**Background**

Small and medium machine shops leave CNC lathes idle at night because nobody is there to change parts. We are a specialist maker and sell through dealers. We want a driverless carrier with one six-axis collaborative arm. It drives to a machine, swaps workpieces and drives on. Dealers install it and repair it on the customer's floor. We expect to sell 100 a year.

**Goals**

- Handle 10 kg at the tool flange, gripping tool included, with its centre of gravity up to 100 mm beyond the flange face.
- Bring the flange face 1,100 mm in front of the robot's front, at heights of 1,000 to 1,200 mm.
- Carry six round blanks, 76 mm in diameter and 60 mm high.
- Travel at 1.2 m/s or more, and keep driving over ramps of 3°.
- Work 6 hours between charges at an average of 450 W.
- Let one technician with hand tools change the battery or a drive wheel while the arm stays mounted.
- Cost no more than €32,000 to produce, for a list price near €65,000.

**Constraints**

- Body no more than 850 mm wide and 1,150 mm long over everything that sticks out. It must turn on the spot within a 1,400 mm circle.
- Mass up to 320 kg, for customers' goods lifts.
- It must not tip with the loaded arm stretched to any side.
- Tool flange to ISO 9409-1-50-4-M6.
- 48 V supply. The charging dock has two sprung pins, 56 mm apart and 114 mm above the floor, and gives 30 A.
- Indoor shop floor with chips, coolant drips and oil mist, 10 to 40 °C.
- People share the aisle. ISO 3691-4 applies, including detection of a person lying on the floor, in a plane no higher than 200 mm.

---

**What the brief loads**

Stretched level, the arm is the worst case. I budget 9 kg for the upper arm, 6 for the elbow, 2.5 for the forearm and 3.5 for the wrist, plus the 10 kg load 1.57 m out. That gives about 300 N m at the shoulder. The same pose tips the robot, and the carrier has to resist it on a narrow body.

**1. Two driven wheels on the middle line**

Steered wheels on a 780 mm wheelbase, turned 45°, sweep a circle of about 2.9 m. Four roller wheels would turn on the spot, but they need four gear motors and pick up chips. I use two 160 mm wheels at mid-length and four 75 mm casters. The body then turns within 1,194 mm over its stop buttons.

A 280 kg robot on a 3° ramp needs about 200 N with rolling drag. That is 8 N m a wheel, and the gear motors are rated 18 N m. At 180 rpm they give 1.5 m/s.

**2. Wheels that spring while driving and lock while working**

At the foot of the ramp a fixed middle wheel would hang 10 to 11 mm clear. Each wheel carrier therefore slides on two 16 mm rods under two springs, with 13 mm of drop and 12 mm of rise. Two springs at 16 N/mm, pressed 19 mm, plus 6 kg of wheel and motor put 670 N on the floor. With 11 mm of drop 315 N remains, and at a friction of 0.35 the pair still pulls 220 N.

Those springs also push the body over. With the arm out sideways and the casters trailing inward, the tipping line lies 227 mm from the middle.

- The arm and load tip with about 230 N m.
- The other 260 kg resist with 580 N m, but free springs cut this to about 275 N m.

A spring-applied rod clamp therefore locks each carrier whenever the robot stands, and air frees it for travel. Measured at the casters' swivel line, 255 mm out, the resistance is roughly 650 N m locked and 310 N m free.

**3. Arm at the front, battery at the back**

With the arm in the middle of the deck, the flange would reach only about 960 mm past the front. Its axis stands 270 mm forward of the middle, which gives 1,229 mm at the worst height. The 28 kg battery lies low behind the axle as a counterweight. The six nests stand behind the arm on a rack, the farthest 700 mm from its axis.

**4. Three castings for six joints**

A housing for each joint would mean six castings and more sealed seams. Three L-shaped housings hold two joints each, and one slanted cap opens the back of both. At 100 a year a die-casting tool would not pay, so housings and links are sand-cast in A356 with walls of 5 to 6 mm and machined only at their seats. Caps and lids are printed in PA12 without tools.

Each joint is a cartridge: strain wave gear, frameless motor, brake, two encoders and drive board round a hollow tube. It is built on the bench and bolted in from the output side. Rated torque is current × torque constant × ratio × 0.75.

| Axis | Needs | Has, rated / peak |
|---|---|---|
| J1 | no gravity; 160 N m to bring arm and load, 38 kg m², to 120°/s in 0.5 s | 360 / 600 N m |
| J2 | 300 N m | 360 / 600 N m |
| J3 | 111 N m | 140 / 200 N m |
| J4, J5 | 28 N m | 45 / 70 N m |
| J6 | only weight off its axis: 5 N m at 50 mm | 45 / 70 N m |

J4 has the small motor but a size 20 gear. Its output bearing sees about 90 N m of tilt from forearm and load, and takes 187 N m.

**5. A stiff path from arm to floor**

The arm's foot sits on a 20 mm steel plate, bolted to pads on two cross tubes of a welded cabinet frame. At 600 N m the front tube, 50 × 30 × 3, carries about 2.9 kN and sees 70 MPa beside its pad; S235 yields at 235 MPa. The pad is welded on, though, so fatigue governs there, and has to be worked out for the arm's swings before release. Eight M10 screws join the frame to the chassis, with the top plate clamped between them.

Deck and top plate are aluminium. A steel deck alone would add about 20 kg.

**6. Keeping coolant out**

- The deck is closed. A V-ring on the turning shoulder runs on a 12 mm collar round the opening.
- Nests drain into a 0.75 l sump in the tray.
- Panels and doors close on sponge seals, caps and lids on foam.
- Two filter fans blow in at the rear, and the air leaves through filter mats in the doors and down through the open carrier.

**7. Leads**

Power, brake and CAN leads run inside the arm through the hollow joints. Camera leads, a sensor lead and two air tubes run outside in a 16 mm conduit, so a dealer can change the tool without opening joints. A retractor in the cabinet moves its pulley 350 mm, and so takes up or pays out 700 mm.

**8. Seeing people**

Two safety scanners at opposite corners look through a slot round the body. The drive units, 192 mm high at their rod screws, slide out sideways under the side rails, so I put the slot above them. The scan plane then lies about 232 mm up, which is too high for the brief.

**Bought parts**

Gears, motors, brakes, encoders, bearings, seals, wheel gear motors, casters, rod clamps, battery, scanners, controllers, compressor, valves, retractor, gripper and camera.

**Making**

- Chassis and cabinet frame: S235, laser-cut or sawn, then welded.
- Skirts, panels and doors: 1.5 mm steel sheet, laser-cut. Corners are rolled to a 70 mm radius, so no press tool is needed.
- Wheel carriers: milled 6061. Hubs, foot, motor housings and end plates: turned 6061. Output flanges: turned 7075.
- Rotor shafts: 42CrMo4, turned, hardened at the seal tracks and ground.
- Nests: turned acetal, which does not mark the blanks.
- Tool plate and fingers: milled 6061, tumbled and anodised.

**Assembly and service**

1. Weld and coat the chassis and cabinet frame.
2. Fit casters, distribution board, wheel drives, fuses, skirt lid and top plate.
3. Slide in the drive units. Tighten the rod screws after stroking the carriers, so that the rods settle to their bushes.
4. Fit scanners, battery, end walls and skirts.
5. Bolt on the cabinet frame and arm plate; fit the electrics, pneumatics and deck.
6. Build six cartridges, then the arm from the shoulder outward, threading the leads as it grows.
7. Lower the arm through the deck and bolt it from below. Fit tool, conduit, panels and doors.

For service, the battery slides out at the rear once the rear skirt and end wall are off; its front screws are reached through the cabinet floor. A drive unit comes out sideways once the skirts are off and the robot is jacked up, because two of its screws sit under the floor plate. Hands go under 280 kg there, so the robot must rest on stands, not on the jack. They go under the floor plate where stringers and outriggers meet: even if two of four carry everything, 1,400 N on 50 mm of a 4 mm stringer is 7 MPa.

**Check against the brief**

- Payload 10 kg: met on motor torque. J3's size 25 gear runs above the torque at which its life is rated, though within its repeated peak. Endurance is to be tested.
- Reach 1,100 mm: met, 1,229 mm. With the upper arm lowered past about 55° the conduit lies on the shoulder; wear is to be tested.
- Six blanks: met, six nests bored 76.6 mm for the 76 mm blanks.
- Speed: met, 1.5 m/s against 1.2.
- Ramps: met for drive on a dry floor; grip on an oily one is to be tested. The slope takes a friction of 0.15 (200 N on 1,340 N), and its foot, where the wheels drop, up to 0.32 (200 N on 630 N); if oil leaves less, the wheels need stronger springs. At a crest the wheels want up to 11 mm of rise and have 12.
- Six hours: missed. 48 V × 60 Ah is 2,880 Wh, or 6.4 h at 450 W, but a tenth is held back for the 24 V supply, which leaves 5.8 h. The battery must hold at least 79 Ah when new, as 450 W × 6 h ÷ 0.9 is 3,000 Wh and an aged one keeps about 80%; that adds about 9 kg.
- Size: met, 762 of 850 mm over the door handles and 1,023 of 1,150 mm over screen and switches.
- Turning circle: met for the body, 1,194 of 1,400 mm; the arm must be parked over the deck.
- Mass: to be weighed. The budget was 250 kg and the parts add up to about 280 kg, or 289 kg with the larger battery; 320 kg is allowed.
- Tipping: met at standstill, 580 against 230 N m. An emergency stop of the arm is to be tested. On the move only 275 N m resist, so the arm's monitor reports "parked" as well as standstill and speed. Without that signal the safety controller keeps the wheel drives off and the clamps shut. It feeds the clamps' valve itself, so the gripper still works meanwhile.
- Flange, 48 V supply and dock: met. The flange has four M6 on a 50 mm circle round a 31.5 mm recess, the battery gives 48 V, and the charging contacts lie 56 mm apart and 114 mm up, wired for 30 A.
- Chips, coolant, oil mist, a cold start at 10 °C and heat at 40 °C: to be tested.
- Scan plane at 200 mm: missed, about 232 mm. Slot and scanners must come down by 40 mm, to about 192 mm, with the scanner's true beam height checked. How the scanners then clear the caster plates, and how the drive units and the larger battery fit and slide out under a lid 143 mm above the floor plate, has to be worked out. The rest of ISO 3691-4 is to be assessed.
- Service with the arm mounted: to be tested with one technician. Dealers get a kit for it. For a wheel it holds four stands and a toe jack that gets under the floor plate, 31 mm up. The larger battery, about 37 kg, comes out too low for a lift table, so the kit also holds a 35 mm board to slide it on to and a sack truck.
- Cost: not costed. Parts and labour must be priced against the €32,000 before release. Three joint housings, sand casting, tool-free sheet work and printed caps serve it.

The model that follows still has the high slot and the 60 Ah battery. Both hold up its release.

design.py (build123d, millimetres) builds the pieces and their assembly, and ends with product, the parts list, where each made piece names the folder of its shop programs. Its other words: bodies: what moves as one, the first standing still; joins: how the copies of a body hold; joints: a tree, each at 0 in the pose drawn; stops: copies that meet at the end of a range; couples: gears, screws, belts and cables; rolls: how it runs on the floor; springs: their two ends; cables: drawn only; order: each copy with the way it comes from, and how far; show: about six seconds of the product at work; along: threaded on before the wire is fixed; yearly: how many are made in a year; spec: the ratings, loads, sizes and flows of such a product; drives: what moves each axis; tools: tool points with their payload. Part 1 of 5:

FILE: design.py
"""Mobile machine-tending robot: a differential-drive carrier, a control cabinet and a six-axis arm."""

import math
from collections import defaultdict, namedtuple
from contextlib import contextmanager
from functools import cache

from build123d import *


# ---------------------------------------------------------------- body
WIDTH, CORNER = 700, 70
LENGTH = 1000
HALF_W, HALF_L = WIDTH / 2, LENGTH / 2
SKIRT_Z, SLOT_Z, BAND_Z, TOP_Z, PANEL_Z, DECK_Z = 35, 220, 252, 288, 302, 890
DECK_T, SEAM = 6, 2
EDGE_BREAK = 0.3  # on the cut edges that a hand can meet
SKIN_T, BAND_T, LID_T, TOP_T = 1.5, 2, 2, 6
SCREEN_W, SCREEN_H, SCREEN_Z = 200, 150, 670
WINDOW_W, WINDOW_H, WINDOW_Z = 140, 64, 114
LAMP_W, LAMP_H, LAMP_Z = 210, 12, 207
STOP_Z, STOP_WELL = 775, 58
HANDLE_Z, HANDLE_PITCH = 616, 140
RACK_W, RACK_TOP, NEST_X, NEST_D, NEST_H = 570, 1115, 230, 88, 85
RACK_L, RACK_Y, NEST_PITCH = 380, 270, 120
BEACON_X, BEACON_Z = 324, 965
CONDUIT_D, CONDUIT_X = 16, -165
BUFFER_D, BUFFER_H = 35, 25
ANTENNA_AT, DECK_EDGE = (248, -300), 4
SHELF_T, BRACKET_T, CLAMP_T, WINDOW_T, CONTACT_T, CAMERA_PLATE_T = 3, 5, 2, 3, 4, 6
STIFFENER_L, STIFFENER_Z = 540, (PANEL_Z + 9, DECK_Z - 51)

# ---------------------------------------------------------------- arm
ARM_Y = -270
SHOULDER_Z, UPPER_ARM, FOREARM, TOOL_FACE = 1080, 730, 570, 170
YAW, LEAN, DROP, TWIST = 30, 18, 18.5, 12
J1_FACE, J2_FACE, J4_FACE, J5_FACE, J6_FACE = 245, 110, 168, 74, 155  # output faces, from where the axes cross
FOOT_H, FOOT_D, FOOT_PCD = 22, 188, 160
GAP = 2  # seam between a housing and the next link
CAST_WALL, CAST_RADIUS, RIM_T = 5, 3, 9

PITCH = {2.5: 0.45, 3: 0.5, 4: 0.7, 5: 0.8, 6: 1, 8: 1.25, 10: 1.5}
CLEAR = {2.5: 2.9, 3: 3.4, 4: 4.5, 5: 5.5, 6: 6.6, 8: 9, 10: 11}
HEAD = {2.5: 4.5, 3: 5.5, 4: 7, 5: 8.5, 6: 10, 8: 13, 10: 16}
KEY = {2.5: 2, 3: 2.5, 4: 3, 5: 4, 6: 5, 8: 6, 10: 8}
CLINCH = {5: 6.4, 6: 8.7}  # holes for self-clinching nuts
RIVET_NUT, RIVET_NUT_L, RIVET_NUT_PLAIN, GROMMET_D = 7, 12, 5, 32  # a rivet nut has no thread through the wall and its bulge
PRESS, CLOSE, SLIP, BOND, PILOT = 0.02, 0.01, 0.02, 0.06, 0.2  # on the diameter


class Joint:
    """The sizes of a joint cartridge, and the depths of its stack under the output face"""

    def __init__(self, **sizes):
        self.sizes = sizes
        vars(self).update(sizes)
        self.seal = self.gear + 5
        self.spline_end = self.flange_t + self.spline_t
        self.race_end = self.spline_end + self.race_t
        self.hat_end = self.race_end + self.hat_t
        self.spigot_top = self.race_end + 2.5
        self.seat = self.hat_end + self.plate_t
        self.stator_top = self.seat + 2
        self.stator_end = self.stator_top + self.stator_l
        self.plate_top = self.stator_end + 2
        self.plate_pilot = self.stator + 1
        self.housing_end = self.plate_top + PLATE_PILOT_L
        self.rear_bearing = self.plate_top + 2
        self.plate_end = self.rear_bearing + BEARING_W
        self.rear_clip_top = self.plate_end - CLIP_PLAY
        self.rear_clip_end = self.plate_end + self.clip_t
        self.journal_end = self.plate_end + 3
        self.brake_end = self.plate_end + self.brake_t
        self.board = self.brake_end + POST_H
        self.shaft_end = self.board - READ_GAP
        self.output_ring = self.board + BOARD_T + READ_GAP
        self.tube_end = self.board + BOARD_T + SPIDER_RISE + SPIDER_T
        self.flange_back = self.flange_t + 1.5
        self.tip = self.shaft - 3
        self.shaft_top = self.flange_back - self.tip_seal_w
        self.cam_top = self.flange_back + 1
        self.clip_top = self.cam_top + CLIP_LAND
        self.clip_end = self.clip_top + self.clip_t + CLIP_PLAY
        self.cam_end = self.spline_end + 5
        self.nose = self.cam_end + 3
        self.washer_seat = self.nose + SHAFT_SEAL_W + 2
        self.front_bearing = self.washer_seat + WAVE_GAP
        self.front_shoulder = self.front_bearing + BEARING_W
        self.race_top = self.spline_end + 1
        self.bolt_length = self.seat - self.race_top + self.grip
        self.tie_length = (self.seat - 1 - self.race_top) // 5 * 5  # the two screws that keep a cartridge together
        self.tie_top = self.seat - 1 - self.tie_length


BEARING_W, POST_H, BOARD_T, RING_T, BRAKE_FOOT, LEAD_ANGLE = 7, 8, 1.6, 4, 4, 30
READ_GAP, POLE = 1.4, 1.5  # a reader 0.9 high stands 0.5 from its ring, whose poles are so wide
WAVE_GAP, SHAFT_SEAL_W, SEAL_FIT = 1, 5, 0.3  # a lip seal is so much larger than its H8 bore
CLIP_LAND, TRACK_UNDER, TUBE_STEP = 2, 0.1, 0.5  # the shaft beyond its DIN 471 groove; what a seal's track and a ring's seat are smaller by
CLIP_PLAY, HUB_FLOAT, PLATE_PILOT_L = 0.1, 0.3, 5  # a groove is so much wider than its circlip; the brake's hub floats so far each way
BEARING_FLANGE = 1.5  # the flange of a rear bearing is so high and so wide
SPIDER_RISE, SPIDER_T, SPIDER_ARM = 6, 4, 7  # the spider is as thick as the centre tube's bearing is wide
GROOVE_W, GROOVE_H = 1.35, 0.75  # an O-ring's groove, in cords: squeezed 25%, filled 78%
LARGE = Joint(  # strain wave gear size 40
    tag="L", size=40, ratio=120, gear=170, outer_pcd=158, inner_pcd=122, bolt=6, bolts=12, grip=12, flex=102, spline=136, flange=140,
    flange_t=10, spline_t=17, race_t=26, hat_t=5, plate_t=8, pilot=80, pilot_h=4, dowel=6, hub_t=12, ring=144, ring_t=18, spot=12,
    motor_tag="L", shaft=35, bearing=47, shaft_bore=25, tube=23, tube_bore=20, groove=32.3, clip_t=1.5, stator=115, stator_l=39, rotor=74, motor=132,
    wall_pcd=124, small=4, keeper=12, rear_screws=6, rear_length=20, brake=100, brake_t=18, disc=60, lead=3.4, lead_r=54, slot=12,
    post_pcd=88, board_d=110, notch=8, socket_r=43.5, encoder=65, pole_pairs=64,
    rear_groove=33, tip_seal=42, tip_seal_w=4, cord=2, ring_hub=25, tube_bearing=32)
MEDIUM = Joint(  # size 25
    tag="M", size=25, ratio=100, gear=110, outer_pcd=102, inner_pcd=77, bolt=4, bolts=12, grip=11, flex=64, spline=88, flange=90,
    flange_t=8, spline_t=12, race_t=20, hat_t=4, plate_t=6, pilot=50, pilot_h=3, dowel=4, hub_t=10, ring=93, ring_t=14, spot=10,
    motor_tag="M", shaft=25, bearing=37, shaft_bore=18, tube=17, tube_bore=14, groove=22.9, clip_t=1.2, stator=76, stator_l=34, rotor=46, motor=90,
    wall_pcd=83, small=3, keeper=10, rear_screws=3, rear_length=16, brake=90, brake_t=15, disc=50, lead=2.2, lead_r=35, slot=8,
    post_pcd=80, board_d=90, notch=6.5, socket_r=33, encoder=34, pole_pairs=32,
    rear_groove=23.9, tip_seal=28, tip_seal_w=4, cord=1.5, ring_hub=20, tube_bearing=27)
SMALL = Joint(  # size 17
    tag="S", size=17, ratio=100, gear=80, outer_pcd=73, inner_pcd=54, bolt=3, bolts=8, grip=7, flex=44, spline=62, flange=65,
    flange_t=7, spline_t=8, race_t=16, hat_t=4, plate_t=4, pilot=36, pilot_h=3, dowel=3, hub_t=8, ring=66, ring_t=10, spot=9,
    motor_tag="S", shaft=20, bearing=32, shaft_bore=15, tube=14, tube_bore=12, groove=18, clip_t=1.2, stator=50, stator_l=24, rotor=30, motor=64,
    wall_pcd=57, small=3, keeper=8, rear_screws=3, rear_length=16, brake=64, brake_t=13, disc=34, lead=1.6, lead_r=22.5, slot=6,
    post_pcd=55, board_d=64, notch=5, socket_r=24.5, encoder=34, pole_pairs=32,
    rear_groove=19, tip_seal=23, tip_seal_w=3, cord=1, ring_hub=17, tube_bearing=23)
STOUT = Joint(**SMALL.sizes | dict(  # size 20 on the small motor: its output bearing carries the whole forearm, and takes 187 N m of tilt
    tag="S20", size=20, gear=90, outer_pcd=83, inner_pcd=60, bolts=12, flex=50, spline=70, flange=75, pilot=42, ring=76))
# The sockets stand on a drive board's outer face, at these angles from its first screw
SOCKETS = {"motor": -60, "brake": -LEAD_ANGLE, "power": 23, "power out": 46, "signal": 70, "signal out": 93}

# A cap: where its rim lies (x, y), the heading of its outward normal from +x, radius, height, the opening under it, its screws' angles.
Cap = namedtuple("Cap", "x y heading r height opening screws")
SHOULDER_CAP = Cap(8, -60, -114, 102, 18, 90, (30, 90, 150, 210, 270, 330))
ELBOW_CAP = Cap(-2, -46, -98, 61, 14, 49, (45, 135, 225, 315))
FOREARM_CAP = Cap(241, 0, -36, 48, 10, 34, (65, 115, 245, 295))
WRIST_CAP = Cap(-2.5, -38, -110, 46, 17, 36.5, (45, 135, 225, 315))
SHOULDER_LID = Cap(0, 200, 90, 82, 7, 70, (45, 135, 225, 315))
ELBOW_LID = Cap(UPPER_ARM, 178, 90, 57, 7, 46, (45, 135, 225, 315))
WRIST_LID = Cap(FOREARM, 120, 90, 44, 7, 34, (45, 135, 225, 315))
CAP_WALL, CAP_SCREW_IN, CAP_SEAT, CAP_RIM, CAP_THREAD = 2.5, 5.5, 3, 10, 6.5
GASKET_T, GASKET_GAP, CAP_BOSS = 2, 1.4, 5  # a cap stands on its bosses, which squeezes the foam by 30%

# A housing holds two joints: one in its barrel (along y) and one in its leg (along x).
# Barrel rows are (x, y, heading, radius); the leg's outline is (x, radius).
Housing = namedtuple("Housing", "barrel_joint barrel_face rows leg_joint leg_face leg cap blend")
SHOULDER = Housing(LARGE, J2_FACE, ((0, J2_FACE - GAP, -90, 94), (0, 70, -90, 96), (3, 20, -98, 101), (7, -28, -110, 105)),
                   LARGE, J1_FACE, ((0, 88), (110, 91), (J1_FACE - GAP, 94)), SHOULDER_CAP, 7)
ELBOW = Housing(MEDIUM, J2_FACE, ((0, J2_FACE - GAP, -90, 63), (0, 70, -90, 66), (-1, 25, -92, 73), (-2, -14, -95, 76), (-2, -35, -97, 70)),
                STOUT, J4_FACE, ((0, 49), (90, 52), (J4_FACE - GAP, 52)), ELBOW_CAP, 5)
WRIST = Housing(SMALL, J5_FACE, ((0, J5_FACE - GAP, -90, 47), (0, 40, -90, 49), (0, 5, -96, 52), (-1, -22, -105, 50.5)),
                SMALL, J6_FACE, ((0, 47), (J6_FACE - GAP, 47)), WRIST_CAP, 4)

# Link rows are (x, y, heading, half thickness, half width); hubs are (y, radius), but the forearm's at J4 is (x, y, heading, radius).
UPPER_ROWS = ((0, 153, 0, 36, 87), (120, 153, 0, 36, 85), (240, 152, 0, 35, 79), (360, 150, 0, 33, 72), (480, 148, 0, 31, 65),
              (605, 145, 0, 29, 59), (UPPER_ARM, 144, 0, 27, 56))
UPPER_FULL = 2.6  # 2 is an ellipse
UPPER_HUBS = (((J2_FACE, 94), (152, 95), (187, 90), (SHOULDER_LID.y, SHOULDER_LID.r)),
              ((J2_FACE, 63), (143, 64), (168, 61.5), (ELBOW_LID.y, ELBOW_LID.r)))
FOREARM_HUB = ((J4_FACE, 0, 0, 52), (191, 0, -6, 52), (217, 0, -22, 52))
FOREARM_ROWS = ((200, 6, 58, 26, 38), (219, 39, 55, 28, 40), (243, 68, 42, 28, 40), (275, 87, 22, 27, 40), (312, 96, 7, 26, 40), (352, 98, 1, 25, 39),
                (395, 98, 0, 24, 39), (438, 98, 0, 22, 39), (482, 97, 0, 21, 39), (526, 97, 0, 19, 39), (FOREARM, 97, 0, 16, 39))
FOREARM_END = ((J5_FACE, 47), (97, 48), (112, 46.5), (WRIST_LID.y, WRIST_LID.r))

# ---------------------------------------------------------------- tool
ISO_PCD, ISO_RECESS, ISO_FACE = 50, 31.5, 63  # ISO 9409-1-50-4-M6
FLANGE_H, TOOL_PLATE_T, GRIPPER_H, FINGER_H = TOOL_FACE - J6_FACE, 12, 55, 62
GRIPPER_Z = FLANGE_H + TOOL_PLATE_T
JAW_Z, JAW_OPEN, JAW_STROKE, JAW_L = GRIPPER_Z + GRIPPER_H + 6, 44, 10, 30
PINION_R = 5
GRIPPER_SCREWS = [(x, y) for x in (-21, 21) for y in (-36, 36)]
GRIPPER_DOWELS = [(0, -36), (0, 36)]
FINGER_SCREWS, FINGER_DOWELS = [(0, 21), (0, 33)], [(-5.5, 27), (5.5, 27)]
CAMERA_X, CAMERA_W, STRAP_X, STRAP_W = 72, 34, 112, 18
CAMERA_TOP, CAMERA_SCREW_Z = -80, (-65, -35)  # it passes the forearm 27 clear, room for a finger
GLAND_AT, GLAND_PLATE_W, LEAD_HOLE_X = (-37, STRAP_X - J6_FACE), 38, 53
GRIPPER_PORTS = [(GLAND_AT[0], GRIPPER_Z + z) for z in (11, 23, 35)]
FINGER_W, VEE, VEE_H = 26, 15, 26  # the vee that centres a blank: its slope and height
BLANK_D, BLANK_H = 76, 60
NEST_DEPTH, NEST_FLOOR, WASHER_T, NEST_SPIGOT, NEST_SPIGOT_H, DRAIN_D = 12, 22, 3, 30, 2, 6.5

# ---------------------------------------------------------------- carrier
PLATE_T, FLOOR_Z, STRINGER_X, CHASSIS_END, OUTRIGGER_Y = 4, 35, 170, 460, 310
STRINGER_OUT = STRINGER_X + PLATE_T / 2
RAIL_W, RAIL_T, RAIL_END, CABINET_BOLT_Y = 40, 12, 370, (-340, -110, 110, 340)
RAIL_Z = TOP_Z - TOP_T - RAIL_T
ANGLE, ANGLE_T, ANGLE_GAUGE, SIDE_RAIL_END = 25, 3, 14, 380
INSIDE_X, LID_Z = HALF_W - SKIN_T, SLOT_Z - LID_T
SKIRT_SCREW_Y, SKIRT_SCREW_Z, LID_SCREW_Y, LUG_Z = (40, 340), 204, (-270, 0, 270), 65
WALL_SCREW_Z, LAMP_LEAD, SCANNER_LEAD = (65, 195), (-40, 180), (355, 180)
SLOT_X, SLOT_Y = 240, 392
WHEEL_D, WHEEL_W, TRACK, HUB_D, HUB_PCD = 160, 50, 560, 130, 34
AXLE_Z = WHEEL_D / 2
ROD_D, ROD_X, ROD_Y, TRAVEL, ROD_SPIGOT, ROD_SPIGOT_L, ROD_WASHER_T = 16, 220, 70, 12, 12, 3.5, 3
DROOP = 13  # a wheel rises by TRAVEL and drops so far, which keeps it on the floor at the foot of a ramp
CARRIER_T, CARRIER_H, NOSE_D, GEAR_PCD = 40, 72, 50, 60
GEAR_WINDOW_X, GEAR_WINDOW = 169, (70, 36)  # the gear of a dropped wheel dips into the floor plate
BUSH_D, BUSH_L, BUSH_PRESS, BUSH_PLAY = 18, 20, 0.04, 0.1  # two on each rod; the play is what is left when they are pressed in
LOCK_D, LOCK_L, LOCK_NOSE = 24, 90, 17  # the rod clamp, and how far it reaches past its rod
LOCK_PLAY, LOCK_SCREW = 0.04, (-ROD_Y - 12, CARRIER_H / 2)  # a set screw from the inboard face keeps it square to the rod
CARRIER_Z = FLOOR_Z + DROOP
SPRING_D, SPRING_WIRE, SPRING_L, SPRING_FREE, SPRING_COILS = 34, 4, 60, 79, 6  # 16 N/mm: a wheel bears on the floor with 670 N
BRIDGE_Z, BRIDGE_T, BRIDGE_SCREWS = CARRIER_Z + CARRIER_H + SPRING_L, 5, [(y, 158) for y in (-100, -40, 40, 100)]
CASTER_X, CASTER_Y, CASTER_H, CASTER_D, CASTER_TRAIL, CASTER_PITCH, CASTER_PLATE_T = 255, 390, 105, 75, 28, 62, 10
CORNER_X, CORNER_Y = HALF_W - CORNER, HALF_L - CORNER
SCANNER_Z, SCANNER_PITCH, SHELF_SCREWS = 155, 50, [(-22, 133), (22, 133)]
FITTING_PITCH, CONTACT_X, CONTACT_SCREW_Y = 116, 28, 15
POWER_BOARD, POWER_BOARD_AT, POWER_BOARD_PITCH = (150, 90), (-55, -402), (140, 80)
POWER_SOCKETS = [(50, -26), *((x, 34) for x in range(-56, 57, 16))]
STRAP_AT, POLE_AT = (0, 445), (85, 80)

# ---------------------------------------------------------------- cabinet
BASE_T, TUBE_W, TUBE_H, TUBE_T, SILL_T, TOP_RAIL_T = 3, 50, 30, 3, 2, 8
BASE_TOP = TOP_Z + BASE_T
SEAL_GAP = 3  # the frame stands so far inside the skin
DOOR_SEAL_W, DOOR_SEAL_PRESS, PANEL_SEAL_W, PANEL_SEAL_PRESS = 8, 1, 20, 1.4  # each seal's width, and how far it is pressed in
POST_X, POST_Y, MID_Y = INSIDE_X - SEAL_GAP - TUBE_H / 2, 385, -155
FRAME_END, POST_Z, POST_TOP = POST_Y + TUBE_W / 2, BASE_TOP + TUBE_H, DECK_Z - DECK_T - TOP_RAIL_T
PANEL_TOP, DOOR_END = DECK_Z - DECK_T - SEAM, POST_Y - 14
ARM_SEAT, ARM_PLATE_W, ARM_PLATE_T, SEAT_DEPTH, ARM_BOLT_X = SHOULDER_Z - J1_FACE - FOOT_H, 230, 20, 1, 95
PAD_TOP = ARM_SEAT + SEAT_DEPTH - ARM_PLATE_T
BEARER_TOP = PAD_TOP - RAIL_T
PANEL_SCREW_Z, HINGE_Z, HINGE_PITCH, HINGE_LEAF = (345, 590, 845), (430, 700), 30, 26
HINGE_X, HINGE_Y = HALF_W + 4, -DOOR_END - 1
SCREEN_DEPTH, SCREEN_SCREW, CLAMP_DRAW = 32, (75, 45), 0.6
LOCK_Y, HANDLE_Y, BEACON_SCREW_Y = 328, 290, 15
VENT_Z, DOOR_STIFFENER_Y = 398, (-313, 280)
DECK_SCREW_Y, COLLAR_PCD, COLLAR_H, V_RING_H = (-320, -100, 100, 320), 203, 12, 10
FAN_X, FAN_Z, FAN_PITCH = 130, 660, 105
SWITCH_Z, SWITCH_PITCH, SWITCH_DEPTH, SWITCH_STUD = 450, 54, 45, 17
CONTROL_Z, CONTROLS, PENDANT_X = 790, {"Mode key": -120, "Reset button": -60, "Release key": 0, "Release button": 60}, 120
HATCH_X, HATCH_Y, HATCH_W, HATCH_L, HOLDER_Z, HOLDER_EYE = 89, 115, 108, 440, 820, 17
CONDUIT_Y = -FRAME_END - HOLDER_EYE
HOLDER_XY, CONDUIT_AT = (-POST_X, CONDUIT_Y), (CONDUIT_X, CONDUIT_Y)  # the bush is 228 from J1, outside the sweep of the upper arm's hub
PULLEY_D, PULLEY_XY = 160, ((CONDUIT_X - POST_X) / 2, CONDUIT_Y)  # between the holder and the bush in the deck
PULLEY_Z, PULLEY_RISE, PULLEY_POSE = 400, 350, 200
MAST, MAST_BEHIND, CARRIAGE_H = 20, 30, 50  # the retractor's rail, how far it stands from the pulley, and what runs on it
RETRACTOR_HOLES = [(x, y) for x in (-42, 42) for y in (-9, 9)]
BACK_T, BACK_FLANGE, BACK_LEAD, BACK_PLAY = 5, 32, (-125, 640), 5
RACK_T, TRAY_T, RACK_POST, RACK_SCREW_Z = 2, 10, 20, (912, 936, 1080)
SUMP_W, SUMP_L, SUMP_R, SUMP_DEPTH = 380, 330, 15, 6  # 0.75 l; it reaches under the nests' drains
RACK_POST_X, RACK_POST_Y = RACK_W / 2 - RACK_T - RACK_POST / 2, RACK_L / 2 - 18
BEACON_Y = RACK_Y - RACK_POST_Y
BEACON_LEAD = BEACON_X - 16, BEACON_Y + 22

# Bought units on two ears: width, length, height, the ears' screw, what stands on top, and where each copy is screwed down
Unit = namedtuple("Unit", "w l h screw top spots")
BATTERY = Unit(300, 330, 175, 6, "handles", ((0, 232),))  # it slides out at the rear, under the skirt lid
CARRIER_UNITS = {
    "Wheel drive": Unit(90, 130, 48, 4, "fins", ((-95, -150), (95, -150))),
    "Braking resistor": Unit(40, 130, 26, 4, "fins", ((0, -150),)),
    "Contactor": Unit(52, 52, 62, 4, "studs", ((-136, -292), (-78, -292))),
    "Fuse block": Unit(100, 64, 34, 4, "terminals", ((5, -292),)),
    "Converter": Unit(76, 150, 38, 4, "fins", ((102, -345),)),
}
CABINET_UNITS = {
    "Arm controller": Unit(280, 130, 230, 5, "fins", ((0, -270),)),
    "Compressor": Unit(110, 160, 140, 5, "pump", ((250, 240),)),
    "Air tank": Unit(100, 190, 110, 5, "tank", ((255, 0),)),
}
LEFT_UNITS = {  # on the backplate, at (y, z)
    "Computer": Unit(200, 140, 62, 4, "fins", ((0, 650),)),
    "Router": Unit(110, 90, 32, 4, "terminals", ((230, 660),)),
    "Safety controller": Unit(110, 100, 90, 4, "terminals", ((-30, 430),)),
    "Tool controller": Unit(130, 100, 60, 4, "terminals", ((200, 430),)),
    "Main fuse": Unit(32, 64, 34, 4, "studs", ((312, 430),)),
}
RIGHT_UNITS = {
    "Air regulator": Unit(50, 120, 56, 4, "gauge", ((110, 560),)),
    "Gripper valve": Unit(80, 60, 44, 4, "terminals", ((137, 695),)),
    "Clamp valve": Unit(60, 60, 44, 4, "terminals", ((60, 425),)),
}
EAR, EAR_T, EAR_SCREW = 18, 3, 8


# ================================================================ features that many pieces share
DOWN = (Align.CENTER, Align.CENTER, Align.MAX)
UP = (Align.CENTER, Align.CENTER, Align.MIN)


def polar(r, angle):
    return r * math.cos(math.radians(angle)), r * math.sin(math.radians(angle))


def circle_of(pcd, count, start=0):
    return [polar(pcd / 2, start + 360 * k / count) for k in range(count)]


def grid(xs, ys):
    return [(x, y) for x in xs for y in ys]


def both(v):
    return -v, v


def level(z, way=1):
    """A level face at z that looks up (1) or down (-1)."""
    return Plane((0, 0, z), (1, 0, 0), (0, 0, way))


def side(x, way=1):
    """An upright face at x; on it, points are (y, z) when it looks toward +x."""
    return Plane((x, 0, 0), (0, way, 0), (way, 0, 0))


def front(y, way=-1):
    """An upright face at y; on it, points are (x, z) when it looks toward -y."""
    return Plane((0, y, 0), (-way, 0, 0), (0, way, 0))


def half_section(*corners):
    """The half section of a round piece about Z; a corner is (r, z) or (r, z, chamfer)."""
    points = []
    for before, corner, after in zip(corners[-1:] + corners[:-1], corners, corners[1:] + corners[:1]):
        here = Vector(corner[:2])
        points += [here + (Vector(p[:2]) - here).normalized() * corner[2] for p in (before, after)] if corner[2:] else [here]
    return Face(Wire.make_polygon([(p.X, 0, p.Y) for p in points]))


def ring_section(bore, outside, z0, z1, edge=0):
    broken = (edge,) if edge else ()
    return half_section((bore / 2, z0), (outside / 2, z0, *broken), (outside / 2, z1, *broken), (bore / 2, z1))


def block(x0, x1, y0, y1, z0, z1, mode=Mode.ADD):
    with Locations(((x0 + x1) / 2, (y0 + y1) / 2, (z0 + z1) / 2)):
        Box(abs(x1 - x0), abs(y1 - y0), abs(z1 - z0), mode=mode)


def bosses(face, points, d, height, mode=Mode.ADD):
    with Locations(face), Locations(*points):
        Cylinder(d / 2, height, align=UP, mode=mode)


def drill(face, points, d, depth):
    with Locations(face), Locations(*points):
        Cylinder(d / 2, depth, align=DOWN, mode=Mode.SUBTRACT)


def tap(face, points, d, depth):
    """Blind threads; the tap drill goes three pitches deeper."""
    drill(face, points, d, depth)
    drill(face, points, round(d - PITCH[d], 1), depth + 3 * PITCH[d])


def ream(face, points, d, depth):
    """Blind holes for dowels; the drill goes deeper than the reamer."""
    drill(face, points, d + SLIP, depth)
    drill(face, points, d - 0.2, depth + 2)


def counterbore(face, points, d, depth, sunk):
    drill(face, points, CLEAR[d], depth)
    drill(face, points, HEAD[d] + 1, sunk)


def countersink(face, points, d, depth):
    drill(face, points, CLEAR[d], depth)
    with Locations(face), Locations(*points):
        Cone(d / 2, 1.12 * d, 0.62 * d, align=DOWN, mode=Mode.SUBTRACT)


def station(x, y, heading):
    """The plane at (x, y) that looks along a heading; its own x lies level."""
    return Plane((x, y, 0), (*polar(1, heading - 90), 0), (*polar(1, heading), 0))


def oval(x, y, heading, across, high=None, full=2):
    """A section of a casting: a circle, or a rounded outline that is fuller than an ellipse."""
    if high is None:
        return Face(Wire.make_circle(across, station(x, y, heading)))
    spots = [polar(1, 180 + 15 * k) for k in range(24)]
    reach = [(abs(u) ** full + abs(v) ** full) ** (-1 / full) for u, v in spots]
    points = [station(x, y, heading).from_local_coords((across * u * r, high * v * r)) for (u, v), r in zip(spots, reach)]
    return Face(Wire([Edge.make_spline(points, periodic=True, parameters=list(range(25)))]))


def bulged(axis_plane, outline, wall=0):
    """The half section of a barrel whose outline runs through (along, radius) points, in a plane whose x is the axis."""
    points = [axis_plane.from_local_coords((s, r - wall)) for s, r in outline]
    ends = [axis_plane.from_local_coords((outline[k][0], 0)) for k in (-1, 0)]
    wall_line = Edge.make_spline(points) if len(points) > 2 else Edge.make_line(*points)
    return Face(Wire([wall_line, *Wire.make_polygon([points[-1], *ends, points[0]], close=False).edges()]))


def cap_face(cap):
    return station(cap.x, cap.y, cap.heading)


def cap_screws(cap):
    return [polar(cap.r - CAP_SCREW_IN, a) for a in cap.screws]


def seams(solid, *bodies):
    """The edges along which two bodies of a casting meet."""
    return [e for e in solid.edges() if sum(any(f.distance_to(e @ 0.37) < 1e-3 for f in b.faces()) for b in bodies) > 1]


def strip(points, t, r):
    """The section of a bent sheet along its middle line; r is the inside radius."""
    line = [Vector(p) for p in points]
    normals = [(b - a).normalized().rotate(Axis.Z, 90) for a, b in zip(line, line[1:])]
    mitres = [normals[0], *((m + n) / (1 + m.dot(n)) for m, n in zip(normals, normals[1:])), normals[-1]]
    face = Face(Wire.make_polygon([p + m * t / 2 for p, m in zip(line, mitres)] + [p - m * t / 2 for p, m in zip(line, mitres)][::-1]))
    for p, mitre, m, n in zip(line[1:], mitres[1:], normals, normals[1:]):
        inward = mitre * math.copysign(t / 2, m.cross(n).Z)
        for corner, radius in ((p + inward, r), (p - inward, r + t)):
            face = face.fillet_2d(radius, [face.vertices().sort_by_distance(corner)[0]])
    return face


def wrap(half_w, half_l, corner, t, end):
    """In plan, a sheet that runs across the front and back along both sides as far as y = end."""
    x, y = half_w - t / 2, half_l - t / 2
    return strip([(-x, end), (-x, -y), (x, -y), (x, end)], t, corner - t)


def opening(face, points, w, h, r, depth):
    with BuildSketch(face) as shape:
        with Locations(*points):
            RectangleRounded(w, h, r)
    extrude(shape.sketch, -depth, mode=Mode.SUBTRACT)


def slab(face, w, h, r, height, at=(0, 0)):
    with BuildSketch(face) as shape:
        with Locations(at):
            RectangleRounded(w, h, r)
    extrude(shape.sketch, height)


def break_edges(sheet, t):
    """Breaks all the cut edges that a sheet of thickness t has so far, on both its faces."""
    normals = defaultdict(list)
    for face in sheet.faces():
        for edge in face.edges():
            normals[edge].append(face.normal_at(edge @ 0.5))
    square = [edge for edge, (one, other) in normals.items() if abs(one.dot(other)) < 0.1]
    chamfer([edge for edge in square if abs(edge.length - t) > 0.01], EDGE_BREAK)


def outline(*points):
    return Face(Wire.make_polygon(points))


def box_tube(w, h, wall):
    with BuildSketch() as section:
        RectangleRounded(w, h, 1.5 * wall)
        RectangleRounded(w - 2 * wall, h - 2 * wall, wall / 2, mode=Mode.SUBTRACT)
    return section.sketch


# ================================================================ standard parts
def socket(d, top, depth, key=None):
    with BuildSketch(level(top)) as hexagon:
        RegularPolygon((key or KEY[d]) / 2, 6, major_radius=False)
    extrude(hexagon.sketch, -depth, mode=Mode.SUBTRACT)


@cache
def make_cap_screw(d, length):
    with BuildPart() as screw:
        revolve(half_section((0, -length), (d / 2, -length, 0.11 * d), (d / 2, 0), (HEAD[d] / 2, 0), (HEAD[d] / 2, d, 0.09 * d), (0, d)), Axis.Z)
        socket(d, d, 0.55 * d)
    return screw.part


@cache
def make_button_screw(d, length):
    r, h = {3: 2.85, 4: 3.8, 5: 4.75, 6: 5.25, 8: 7}[d], 0.55 * d
    with BuildPart() as screw:
        with BuildSketch(Plane.XZ):
            with BuildLine():
                Polyline((0.4 * d, h), (0, h), (0, -length), (0.38 * d, -length), (d / 2, 0.12 * d - length), (d / 2, 0), (r, 0), (r, 0.15 * h))
                RadiusArc((r, 0.15 * h), (0.4 * d, h), -1.2 * r)
            make_face()
        revolve(axis=Axis.Z)
        socket(d, h, 0.6 * h, {3: 2, 4: 2.5, 5: 3, 6: 4, 8: 5}[d])
    return screw.part


@cache
def make_flat_screw(d, length):
    with BuildPart() as screw:
        revolve(half_section((0, -length), (d / 2, -length, 0.1 * d), (d / 2, -0.62 * d), (1.12 * d, 0), (0, 0)), Axis.Z)
        socket(d, 0, 0.4 * d, {3: 2, 4: 2.5, 5: 3, 6: 4}[d])
    return screw.part


@cache
def make_set_screw(d, length):
    with BuildPart() as screw:
        revolve(half_section((0, -length), (d / 2, -length, 0.12 * d), (d / 2, 0), (0, 0)), Axis.Z)
        socket(d, 0, 1.5, d / 2)
    return screw.part


@cache
def make_lock_nut_m5():
    """With a nylon insert."""
    with BuildPart() as nut:
        with BuildSketch():
            RegularPolygon(4, 6, major_radius=False)
        extrude(amount=4.7)
        Cylinder(3.6, 6.2, align=UP)
        drill(level(6.2), [(0, 0)], 5, 6.2)
    return nut.part


@cache
def make_clinch_nut(d):
    outside, height = {5: (8.7, 2), 6: (11, 4)}[d]
    with BuildPart() as nut:
        revolve(half_section((d / 2, -0.9), (CLINCH[d] / 2, -0.9), (CLINCH[d] / 2, 0), (outside / 2, 0), (outside / 2, height), (d / 2, height)), Axis.Z)
    return nut.part


@cache
def make_rivet_nut(head=0):
    """Its head is sunk flush, or stands so high as a spacer; the bulge that setting raises behind the wall is left off"""
    with BuildPart() as nut:
        revolve(ring_section(5, RIVET_NUT, -RIVET_NUT_L, 0), Axis.Z)
        if head:
            revolve(ring_section(5, RIVET_NUT + 2.5, 0, head), Axis.Z)
    return nut.part


@cache
def make_grommet():
    r = GROMMET_D / 2 + 0.15
    with BuildPart() as grommet:
        revolve(half_section((r - 3, -6, 1), (r, -6, 0.5), (r, 0), (r + 3, 0), (r + 3, 2, 0.8), (r - 3, 2, 1)), Axis.Z)
    return grommet.part


@cache
def make_cable_gland():
    with BuildPart() as gland:
        revolve(half_section((2.1, -8), (6, -8), (6, 5.5), (8.4, 5.5), (8.4, 22, 2.4), (2.1, 22)), Axis.Z)
        with BuildSketch():
            RegularPolygon(7.5, 6, major_radius=False)
            Circle(2.1, mode=Mode.SUBTRACT)
        extrude(amount=3.5)
    return gland.part


@cache
def make_dowel(d, length):
    with BuildPart() as pin:
        revolve(half_section((0, 0), (d / 2, 0, 0.1 * d), (d / 2, length, 0.1 * d), (0, length)), Axis.Z)
    return pin.part


@cache
def make_ring(bore, outside, height, edge=0):
    with BuildPart() as ring:
        revolve(ring_section(bore, outside, 0, height, edge), Axis.Z)
    return ring.part


@cache
def make_circlip(groove, t):
    """DIN 471, with a rim of even width"""
    r = groove / 2
    with BuildPart() as clip:
        with BuildSketch():
            Circle(r + 2.5)
            with Locations((-r - 2, -2.6), (-r - 2, 2.6)):
                Circle(2)
                Circle(1, mode=Mode.SUBTRACT)
            Circle(r, mode=Mode.SUBTRACT)
            Rectangle(groove, 1.2, align=(Align.MAX, Align.CENTER), mode=Mode.SUBTRACT)
        extrude(amount=t)
    return clip.part


@cache
def make_o_ring(bore, cord):
    with BuildPart() as ring:
        Torus((bore + cord) / 2, cord / 2)
    return ring.part


# A spacer: its height, and the lengths of its male and its female thread
BOARD_SPACER, SPIDER_SPACER = (POST_H, 4, 6), (SPIDER_RISE, 6, 5)


@cache
def make_spacer(height, male, female):
    """M3 hexagon spacer, male and female."""
    with BuildPart() as spacer:
        with BuildSketch():
            RegularPolygon(2.75, 6, major_radius=False)
        extrude(amount=height)
        Cylinder(1.5, male, align=DOWN)
        drill(level(height), [(0, 0)], 3, female)
    return spacer.part


# ================================================================ the arm's castings
def barrel_face(h):
    return station(0, h.barrel_face, 90)


def leg_face(h):
    return station(h.leg_face, 0, 0)


def link_bolts(j):
    return circle_of(j.inner_pcd, j.bolts, 180 / j.bolts)


def gear_bolts(j):
    return circle_of(j.outer_pcd, j.bolts, 180 / j.bolts)


def dowel_spot(j):
    return [(j.inner_pcd / 2, 0)]


def clock_spot(j):
    """The dowel that turns a cartridge's sockets toward the cap."""
    return [(j.outer_pcd / 2, 0)]


def end_core(core, face):
    """Ends a core at a face, with the radius that the casting needs in that corner."""
    split(bisect_by=face, keep=Keep.BOTTOM)
    fillet(core.faces().filter_by(face).sort_by_distance(face.origin)[0].edges(), CAST_RADIUS)


@cache
def housing_skin(h):
    cap = h.cap
    with BuildPart() as barrel:
        loft([oval(*row) for row in (*h.rows, (cap.x, cap.y, cap.heading, cap.r))])
    with BuildPart() as leg:
        revolve(bulged(Plane.XY, h.leg), Axis.X)
        split(bisect_by=cap_face(cap).offset(-3), keep=Keep.BOTTOM)
    with BuildPart() as skin:
        add(barrel.part)
        add(leg.part)
        fillet(seams(skin.part, barrel.part, leg.part), h.blend)
        if h is SHOULDER:
            add([pad_body(GUIDE_PAD, spot, 10) for spot in PAD_PAIR])
    return skin.part


@cache
def housing_room(h):
    """What the sand core leaves, short of the bores for the two cartridges"""
    cap, j, k = h.cap, h.barrel_joint, h.leg_joint
    with BuildPart() as barrel:
        loft([oval(*row[:3], row[3] - CAST_WALL) for row in (*h.rows, (cap.x, cap.y, cap.heading, cap.r))])
        end_core(barrel, barrel_face(h).offset(-j.seat - j.ring_t))
        end_core(barrel, cap_face(cap).offset(-RIM_T))
    with BuildPart() as room:
        revolve(bulged(Plane.XY, h.leg, CAST_WALL), Axis.X)
        end_core(room, leg_face(h).offset(-k.seat - k.ring_t))
        split(bisect_by=cap_face(cap).offset(-RIM_T), keep=Keep.BOTTOM)
        drill(barrel_face(h), [(0, 0)], j.gear + 2 * CAST_WALL, j.seat + j.ring_t)  # leaves a sleeve round the barrel's gear
        add(barrel.part)
    return room.part


@cache
def make_housing(h):
    with BuildPart() as housing:
        add(housing_skin(h))
        add(housing_room(h), mode=Mode.SUBTRACT)
        drill(cap_face(h.cap), [(0, 0)], 2 * h.cap.opening, RIM_T + 1)
        for face, j in ((barrel_face(h), h.barrel_joint), (leg_face(h), h.leg_joint)):
            seal, bore, ring, end = j.seal / 2, (j.gear + PILOT) / 2, j.ring / 2, j.seat + j.ring_t + 1
            seat = half_section((0, 0), (seal + 1 + GAP, 0), (seal, -GAP - 1), (seal, -j.flange_t), (bore, -j.flange_t, 0.4), (bore, -j.seat), (ring, -j.seat), (ring, -end), (0, -end))
            revolve(face * seat, Axis(face.origin, face.z_dir), mode=Mode.SUBTRACT)
            drill(face.offset(-j.seat), gear_bolts(j), j.bolt, j.ring_t + 0.5)
            drill(face.offset(-j.seat), clock_spot(j), j.dowel + 0.1, j.ring_t + 0.5)
        tap(cap_face(h.cap), cap_screws(h.cap), 3, CAP_THREAD)
        if h is SHOULDER:
            tap(GUIDE_PAD, PAD_PAIR, 5, 9)
    return housing.part


def hub_plane(x):
    """For a hub along y at x: the plane of its half section, on the side away from the link's middle."""
    return Plane((x, 0, 0), (0, 1, 0), (0, 0, 1 if x == 0 else -1))


def hub_face(x, y):
    """The face of a link that is bolted to an output flange; its normal points into the link."""
    return station(x, y, 90)


def hub_holes(face, j):
    """Pilot bore with its lead-in, bolt circle on its machined seat, and dowel hole"""
    r, wall = (j.pilot + PILOT) / 2, j.hub_t + 2
    revolve(face * half_section((0, 0), (r + 0.5, 0), (r, 0.5), (r, wall + 1), (0, wall + 1)), Axis(face.origin, face.z_dir), mode=Mode.SUBTRACT)
    drill(face.offset(wall), link_bolts(j), CLEAR[j.bolt], wall)
    drill(face.offset(wall + 0.5), [(0, 0)], j.inner_pcd + j.spot, 2.5)
    drill(face.offset(wall), dowel_spot(j), j.dowel + SLIP, wall)


def break_rims(link, *faces):
    """Breaks the outer edges of a link's hub faces."""
    flats = [link.faces().filter_by(face).sort_by_distance(face.origin)[0] for face in faces]
    chamfer([edge for flat in flats for edge in flat.outer_wire().edges()], EDGE_BREAK)


def hub_body(x, outline, wall=0, span=None):
    with BuildPart() as hub:
        revolve(bulged(hub_plane(x), outline, wall), Axis((x, 0, 0), (0, 1, 0)))
        if span:
            end_core(hub, front(span[0]))
            end_core(hub, front(span[1], 1))
    return hub.part


def link_body(rows, full, wall=0):
    with BuildPart() as body:
        loft([oval(x, y, heading, across - wall, high - wall, full) for x, y, heading, across, high in rows])
    return body.part


UPPER_ENDS = ((SHOULDER_LID, UPPER_HUBS[0], LARGE), (ELBOW_LID, UPPER_HUBS[1], MEDIUM))
CLIP_X, FOREARM_CLIP_X = (150, 520), 470  # conduit clips along the upper arm and the forearm


def link_edge(rows, x):
    """(y, half width) of a link at x."""
    a, b = next((a, b) for a, b in zip(rows, rows[1:]) if b[0] >= x)
    t = (x - a[0]) / (b[0] - a[0])
    return round(a[1] + t * (b[1] - a[1])), round(a[4] + t * (b[4] - a[4]))


def clip_pad(rows, x):
    """The face of the pad on a link's upper edge that carries a conduit clip."""
    y, half = link_edge(rows, x)
    return Plane((x, y, half + 3), (1, 0, 0), (0, 0, 1))


def pad_body(face, spot=(0, 0), height=7):
    return Solid.make_cone(10, 12, height, Plane(face.from_local_coords(spot), face.x_dir, -face.z_dir))


# Two pads on the shoulder's back carry the conduit's guide, and two on the upper arm its saddle
GUIDE_SLANT, PAD_PAIR = 25, [(x, 0) for x in both(16)]
GUIDE_PAD, SADDLE_PAD = Plane((0, 36, -102), (*polar(1, 180 - GUIDE_SLANT), 0), (0, 0, -1)), clip_pad(UPPER_ROWS, UPPER_ARM - 70)


@cache
def upper_arm_skin():
    beam, hubs = link_body(UPPER_ROWS, UPPER_FULL), [hub_body(lid.x, outline) for lid, outline, _ in UPPER_ENDS]
    with BuildPart() as skin:
        add([beam, *hubs])
        fillet(seams(skin.part, beam, *hubs), 5)
        add([pad_body(clip_pad(UPPER_ROWS, x)) for x in CLIP_X] + [pad_body(SADDLE_PAD, spot) for spot in PAD_PAIR])
    return skin.part


@cache
def upper_arm_room():
    with BuildPart() as room:
        add(link_body(UPPER_ROWS, UPPER_FULL, CAST_WALL))
        for lid, outline, j in UPPER_ENDS:
            add(hub_body(lid.x, outline, CAST_WALL + 1, (J2_FACE + j.hub_t + 2, lid.y - RIM_T)))
        for lid, outline, j in UPPER_ENDS:  # the bolting walls and lid rims run right across the hubs
            drill(hub_face(lid.x, J2_FACE + j.hub_t + 2), [(0, 0)], 2 * outline[0][1] - 4, j.hub_t)
            drill(cap_face(lid), [(0, 0)], 2 * lid.r + 4, RIM_T)
    return room.part


@cache
def make_upper_arm():
    with BuildPart() as arm:
        add(upper_arm_skin())
        break_rims(arm, *(hub_face(x, J2_FACE) for x in (0, UPPER_ARM)))
        add(upper_arm_room(), mode=Mode.SUBTRACT)
        for lid, _, j in UPPER_ENDS:
            drill(cap_face(lid), [(0, 0)], 2 * lid.opening, RIM_T + 1)
            hub_holes(hub_face(lid.x, J2_FACE), j)
            tap(cap_face(lid), cap_screws(lid), 3, CAP_THREAD)
        for x in CLIP_X:
            drill(clip_pad(UPPER_ROWS, x), [(0, 0)], 5, 12)
        drill(SADDLE_PAD, PAD_PAIR, 5, 12)
    return arm.part


def forearm_hub(wall=0):
    cap = FOREARM_CAP
    with BuildPart() as hub:
        loft([oval(x, y, heading, r - wall) for x, y, heading, r in (*FOREARM_HUB, (cap.x, cap.y, cap.heading, cap.r))])
    return hub.part


@cache
def forearm_skin():
    bodies = forearm_hub(), link_body(FOREARM_ROWS, 2.3), hub_body(FOREARM, FOREARM_END)
    with BuildPart() as skin:
        add(bodies)
        fillet(seams(skin.part, *bodies), 3)
        add(pad_body(clip_pad(FOREARM_ROWS, FOREARM_CLIP_X)))
    return skin.part


@cache
def forearm_room():
    wall = SMALL.hub_t + 2
    with BuildPart() as room:
        add(forearm_hub(CAST_WALL))
        end_core(room, cap_face(FOREARM_CAP).offset(-RIM_T))
        end_core(room, station(J4_FACE + wall, 0, 180))
        add(link_body(FOREARM_ROWS, 2.3, CAST_WALL))
        split(bisect_by=side(J4_FACE + wall), keep=Keep.TOP)
        add(hub_body(FOREARM, FOREARM_END, CAST_WALL, (J5_FACE + wall, WRIST_LID.y - RIM_T)))
    return room.part


@cache
def make_forearm():
    with BuildPart() as arm:
        add(forearm_skin())
        break_rims(arm, station(J4_FACE, 0, 0), hub_face(FOREARM, J5_FACE))
        add(forearm_room(), mode=Mode.SUBTRACT)
        drill(station(J4_FACE + 110, 0, 0), [(0, 0)], 2 * FOREARM_CAP.opening, 85)  # the driver's way to the J4 bolts
        drill(cap_face(WRIST_LID), [(0, 0)], 2 * WRIST_LID.opening, RIM_T + 1)
        hub_holes(station(J4_FACE, 0, 0), STOUT)
        hub_holes(hub_face(FOREARM, J5_FACE), SMALL)
        for cap in (FOREARM_CAP, WRIST_LID):
            tap(cap_face(cap), cap_screws(cap), 3, CAP_THREAD)
        drill(clip_pad(FOREARM_ROWS, FOREARM_CLIP_X), [(0, 0)], 5, 12)
    return arm.part


def dome(r, height):
    """The half section of a cap: a low crown with a rounded edge."""
    crown = Edge.make_spline([(0, 0, height), (0.6 * r, 0, 0.87 * height), (0.92 * r, 0, 0.56 * height), (r, 0, 0)], [(1, 0, 0), (0, 0, -1)])
    return Face(Wire([crown, *Wire.make_polygon([(r, 0, 0), (0, 0, 0), (0, 0, height)], close=False).edges()]))


@cache
def make_cap(cap):
    with BuildPart() as shell:
        revolve(dome(cap.r, cap.height), Axis.Z)
        revolve(dome(cap.r - CAP_RIM, cap.height - CAP_WALL), Axis.Z, mode=Mode.SUBTRACT)
        bosses(level(-GASKET_GAP), cap_screws(cap), CAP_BOSS, GASKET_GAP)
        counterbore(level(cap.height), cap_screws(cap), 3, cap.height + GASKET_GAP, cap.height - CAP_SEAT)
    return shell.part


@cache
def make_gasket(cap):
    with BuildPart() as gasket:
        revolve(ring_section(2 * (cap.r - CAP_RIM), 2 * cap.r, 0, GASKET_T), Axis.Z)
        drill(level(GASKET_T), cap_screws(cap), CAP_BOSS + 0.3, GASKET_T)
    return gasket.part


# ================================================================ joint cartridges: output face at z = 0, the stack below it
def keeper_spots(j):
    return circle_of(j.inner_pcd, 2, 90)


def tie_spots(j):
    return circle_of(j.outer_pcd, 2, 90)


def rear_spots(j):
    return circle_of(j.wall_pcd, j.rear_screws, 60)


def post_spots(j):
    return circle_of(j.post_pcd, 3)


def lead_spot(j):
    return polar(j.lead_r, LEAD_ANGLE)


def lead_slot(j, top, depth):
    """Open to the rim, so that the motor's lead is laid in with its plug on."""
    with BuildSketch(level(top)) as slot:
        SlotCenterPoint(polar(j.motor / 2, LEAD_ANGLE), lead_spot(j), j.slot)
    extrude(slot.sketch, -depth, mode=Mode.SUBTRACT)


def socket_spot(j, name):
    return polar(j.socket_r - 2.5 * (name == "brake"), SOCKETS[name])


def notch_spot(j):
    return polar(j.board_d / 2, -LEAD_ANGLE)


def seen_from_rear(points):
    return [(x, -y) for x, y in points]


def drive_flat(j):
    """Distance from the axis to the flats that drive the wave generator and the brake hub."""
    return j.shaft / 2 - 1.5


def hub_seat(j, play=0):
    """Radius of the bore in the wave generator and the brake hub; with play, of the shaft under it."""
    return (j.shaft - 1 - play) / 2


def rim_bore(j):
    """Radius of the pilot bore in the flexspline's rim."""
    return j.spline / 2 + 1


def o_rings(j):
    """Bores of the O-rings that shut the gear's two faces, inside their bolt circles."""
    return {"Spline": j.flex + 2 * j.cord, "Rim": 2 * rim_bore(j) + 2 * j.cord}


def o_ring_groove(j, name, z, way):
    middle, width = o_rings(j)[name] + j.cord, GROOVE_W * j.cord
    revolve(ring_section(middle - width, middle + width, z, z + way * GROOVE_H * j.cord), Axis.Z, mode=Mode.SUBTRACT)


def spline_bore(j):
    return j.flex + 0.4

@cache
def make_output_flange(j):
    """Its spigot is fitted in the circular spline. The seal in its back runs on the rotor shaft's tip."""
    mouth, socket_r, spigot, back = j.tube_bore / 2, (j.tube + BOND) / 2, (spline_bore(j) - SLIP) / 2, -j.flange_back
    seal, relief, floor = j.tip_seal / 2, j.tip / 2 + 0.5, 0.5 - j.shaft_top
    with BuildPart() as flange:
        revolve(half_section((mouth, j.pilot_h, 2), (j.pilot / 2, j.pilot_h, 0.5), (j.pilot / 2, 0), (j.flange / 2, 0, 1), (j.flange / 2, -j.flange_t, 0.3),
                             (spigot, -j.flange_t), (spigot, back, 0.4), (seal, back, 0.5), (seal, -j.shaft_top), (relief, -j.shaft_top), (relief, floor),
                             (socket_r, floor, 0.3), (socket_r, 0), (mouth, 0)), Axis.Z)
        drill(level(0), link_bolts(j), CLEAR[j.bolt], j.flange_t)
        drill(level(0), dowel_spot(j), j.dowel - PRESS, j.flange_t)
        counterbore(level(0), keeper_spots(j), j.small, j.flange_t, j.small + 0.5)
    return flange.part


@cache
def make_centre_tube(j):
    """Its bore passes the plugs of the leads that run through it. Its glue cures with the spider screwed down, so that it sets true between flange and bearing."""
    bore, seat, r = j.tube_bore / 2, (j.tube - TUBE_STEP) / 2, j.tube / 2
    with BuildPart() as tube:
        revolve(half_section((bore, 0, 0.3), (r, 0, 0.3), (r, -j.output_ring), (seat, -j.output_ring), (seat, -j.tube_end, 0.15), (bore, -j.tube_end, 0.45)), Axis.Z)
    return tube.part


@cache
def make_motor_housing(j):
    """Its spigot centres the gear, and a bore of its own the end plate. The spigot, both bearing seats and the cam are fitted H6/h5, and together keep
    the wave generator within 0.025 of the gear's axis. The front bearing floats, on a wave washer."""
    seat, seal, nose, lip, bore = (j.bearing + CLOSE) / 2, j.bearing / 2, j.bearing / 2 + 4, j.bearing / 2 - 2.5, (j.stator + BOND) / 2
    spigot, pilot, seal_floor = rim_bore(j) - CLOSE / 2, j.plate_pilot / 2, -j.nose - SHAFT_SEAL_W
    with BuildPart() as housing:
        revolve(half_section((seal, -j.nose, 0.5), (nose, -j.nose, 0.5), (nose, -j.spigot_top), (spigot, -j.spigot_top, 0.3), (spigot, -j.hat_end),
                             (j.gear / 2, -j.hat_end, 0.3), (j.gear / 2, -j.seat, 0.8), (j.motor / 2, -j.seat), (j.motor / 2, -j.housing_end, 0.5),
                             (pilot, -j.housing_end, 0.4), (pilot, 0.5 - j.plate_top), (bore, 1 - j.plate_top), (bore, -j.stator_top),
                             (bore - 2, -j.stator_top), (bore - 2, -j.seat), (seat, -j.seat, 0.4), (seat, -j.washer_seat), (lip, -j.washer_seat),
                             (lip, seal_floor), (seal, seal_floor)), Axis.Z)
        drill(level(-j.hat_end), gear_bolts(j), CLEAR[j.bolt], j.plate_t)
        drill(level(-j.hat_end), tie_spots(j), j.small, j.plate_t)
        drill(level(-j.hat_end), clock_spot(j), j.dowel - PRESS, j.plate_t)
        tap(level(-j.housing_end, -1), seen_from_rear(rear_spots(j)), j.small, j.rear_length - 6)
    return housing.part


def journal_r(j):
    """The journals are k5."""
    return j.shaft / 2 + 0.005


@cache
def make_rotor_shaft(j):
    """The front bearing slides over the seals' tracks, and grips only on its own journal. The rear one is held between a shoulder and a circlip."""
    r, bore, end, hub = j.shaft / 2, j.shaft_bore / 2, -j.shaft_end, -j.journal_end
    cam, slide, groove, rear_groove = hub_seat(j, CLOSE), hub_seat(j, 2 * SLIP), j.groove / 2, j.rear_groove / 2
    tip, track, journal = (j.tip - TRACK_UNDER) / 2, r - TRACK_UNDER / 2, journal_r(j)
    with BuildPart() as shaft:
        revolve(half_section((bore, -j.shaft_top), (tip, -j.shaft_top, 0.5), (tip, -j.cam_top),
                             (cam, -j.cam_top, 0.4), (cam, -j.clip_top), (groove, -j.clip_top), (groove, -j.clip_end), (cam, -j.clip_end), (cam, -j.cam_end),
                             (track, -j.cam_end, 0.2), (track, 1 - j.front_bearing), (journal, -j.front_bearing), (journal, -j.front_shoulder),
                             (r + 1.5, -j.front_shoulder), (r + 1.5, -j.seat - 2), (r + 3, -j.seat - 2), (r + 3, -j.seat - 4), (r + 1.5, -j.seat - 4),
                             (r + 1.5, -j.rear_bearing, 0.3), (journal, -j.rear_bearing), (journal, -j.rear_clip_top), (rear_groove, -j.rear_clip_top),
                             (rear_groove, -j.rear_clip_end), (journal, -j.rear_clip_end), (journal, hub, 0.3), (slide, hub), (slide, end + RING_T),
                             (r - 1.5, end + RING_T), (r - 1.5, end, 0.3), (bore, end)), Axis.Z)
        for z0, z1 in ((-j.cam_end, -j.cam_top), (end + RING_T, hub)):
            block(drive_flat(j), r + 1, -r, r, z0, z1, Mode.SUBTRACT)
    return shaft.part


@cache
def make_end_plate(j):
    """Its spigot is a light press in the motor housing's pilot, and the brake's foot clamps the rear bearing's flange in its recess.
    That bearing locates the rotor, and takes the gear's thrust both ways: 300 N at most."""
    seat, recess, spigot, floor = (j.bearing + CLOSE) / 2, j.bearing / 2 + BEARING_FLANGE + 0.25, (j.plate_pilot + PRESS) / 2, BEARING_FLANGE - PRESS - j.plate_end
    with BuildPart() as plate:
        revolve(half_section((seat, -j.plate_top, 0.4), (spigot, -j.plate_top, 0.4), (spigot, -j.housing_end), (j.motor / 2, -j.housing_end, 0.3),
                             (j.motor / 2, -j.plate_end, 0.5), (recess, -j.plate_end), (recess, floor), (seat, floor, 0.3)), Axis.Z)
        drill(level(-j.plate_end, -1), seen_from_rear(rear_spots(j)), CLEAR[j.small], j.plate_end - j.housing_end)
        lead_slot(j, -j.plate_top, j.plate_end - j.plate_top)
    return plate.part


@cache
def make_spider(j):
    """It stands over the drive board and carries the centre tube's rear bearing, which floats in it."""
    with BuildPart() as spider:
        with BuildSketch():
            Circle(j.tube_bearing / 2 + 4)
            for spot in post_spots(j):
                SlotCenterPoint(Vector(spot) / 2, spot, SPIDER_ARM)
        extrude(amount=SPIDER_T)
        seat = (j.tube_bearing + CLOSE) / 2
        revolve(half_section((0, 0), (seat + 0.3, 0), (seat, 0.3), (seat, SPIDER_T), (0, SPIDER_T)), Axis.Z, mode=Mode.SUBTRACT)
        drill(level(SPIDER_T), post_spots(j), 3.2, SPIDER_T)
    return spider.part


@cache
def make_drive_board(j):
    with BuildPart() as board:
        with BuildSketch():
            Circle(j.board_d / 2)
            Circle(j.tube / 2 + 1, mode=Mode.SUBTRACT)
            with Locations(*post_spots(j)):
                Circle(1.6, mode=Mode.SUBTRACT)
            with Locations(notch_spot(j)):  # the motor's and the brake's leads come round through it
                Circle(j.notch, mode=Mode.SUBTRACT)
            if j is LARGE:  # the pegs of its Mega-Fit motor socket
                with Locations(Rot(0, 0, SOCKETS["motor"])), Locations(*((j.socket_r - 2.3, y) for y in both(10.9))):
                    Circle(1.5, mode=Mode.SUBTRACT)
        extrude(amount=BOARD_T)
    return board.part


@cache
def make_circular_spline(j):
    with BuildPart() as spline:
        revolve(ring_section(spline_bore(j), j.spline, -j.spline_end, -j.flange_t, 0.4), Axis.Z)
        o_ring_groove(j, "Spline", -j.flange_t, -1)
        drill(level(-j.flange_t), link_bolts(j), CLEAR[j.bolt], j.spline_t)
        drill(level(-j.flange_t), keeper_spots(j), j.small, j.spline_t)
    return spline.part


def race_vee(j, gap):
    """Where the two rings of the crossed-roller bearing meet, from the output side inward."""
    r, middle, half = j.spline / 2 + gap, -(j.race_top + j.race_end - 1) / 2, j.race_t / 6
    return (r, middle + half), (r + 1.2, middle), (r, middle - half)


@cache
def make_inner_race(j):
    r, bore = j.spline / 2, j.flex / 2 + 1.5
    with BuildPart() as race:
        revolve(half_section((bore, -j.spline_end), (r, -j.spline_end), *race_vee(j, 0), (r, 1 - j.race_end), (bore, 1 - j.race_end)), Axis.Z)
        drill(level(-j.spline_end), link_bolts(j), j.bolt, j.race_t)
    return race.part


@cache
def make_outer_race(j):
    r, outside = j.spline / 2 + 0.05, j.gear / 2
    with BuildPart() as race:
        revolve(half_section((outside, -j.race_end), (outside, -j.race_top, 0.3), (r, -j.race_top), *race_vee(j, 0.05), (r, -j.race_end)), Axis.Z)
        drill(level(-j.race_top), gear_bolts(j), CLEAR[j.bolt], j.race_t)
        counterbore(level(-j.race_top), tie_spots(j), j.small, j.race_t, j.tie_top - j.race_top)
    return race.part


@cache
def make_flexspline(j):
    r, rim, web = j.flex / 2, rim_bore(j), -j.race_end - 0.8
    with BuildPart() as hat:
        revolve(half_section((r - 0.8, -j.cam_top), (r, -j.cam_top), (r, web), (rim, web), (rim, -j.race_end), (j.gear / 2, -j.race_end),
                             (j.gear / 2, -j.hat_end), (rim, -j.hat_end), (rim, web - 0.8), (r - 0.8, web - 0.8)), Axis.Z)
        o_ring_groove(j, "Rim", -j.hat_end, 1)
        drill(level(-j.race_end), gear_bolts(j), CLEAR[j.bolt], j.hat_t)
        drill(level(-j.race_end), tie_spots(j), CLEAR[j.small], j.hat_t)
    return hat.part


def flatted_bore(j):
    with BuildSketch() as bore:
        Circle(hub_seat(j))
        with Locations((drive_flat(j) + SLIP / 2, 0)):
            Rectangle(5, j.shaft, align=(Align.MIN, Align.CENTER), mode=Mode.SUBTRACT)
    return bore.sketch


@cache
def make_wave_generator(j):
    """It slides on to the shaft's flat, and lies between a shoulder and the circlip in its recess."""
    r, hub, recess = j.flex / 2 - 0.9, j.shaft / 2 + 4, j.shaft / 2 + 6
    with BuildPart() as cam:
        revolve(half_section((0, -j.clip_end), (recess, -j.clip_end), (recess, -j.cam_top), (r, -j.cam_top), (r, -j.spline_end), (hub, -j.spline_end),
                             (hub, -j.cam_end), (0, -j.cam_end)), Axis.Z)
        extrude(flatted_bore(j), -j.cam_end, mode=Mode.SUBTRACT)
    return cam.part


@cache
def make_stator(j):
    """The lamination stack between its two winding heads."""
    r, bore, head = j.stator / 2, j.rotor / 2 + 0.5, j.stator_l / 6
    top, end = -j.stator_top, -j.stator_end
    with BuildPart() as stator:
        revolve(half_section((bore + 1.5, top, 1), (r, top), (r, end + head), (r - 1, end + head), (r - 1, end, 1), (bore + 1.5, end, 1), (bore + 1.5, end + head),
                             (bore, end + head), (bore, top - head), (bore + 1.5, top - head)), Axis.Z)
    return stator.part
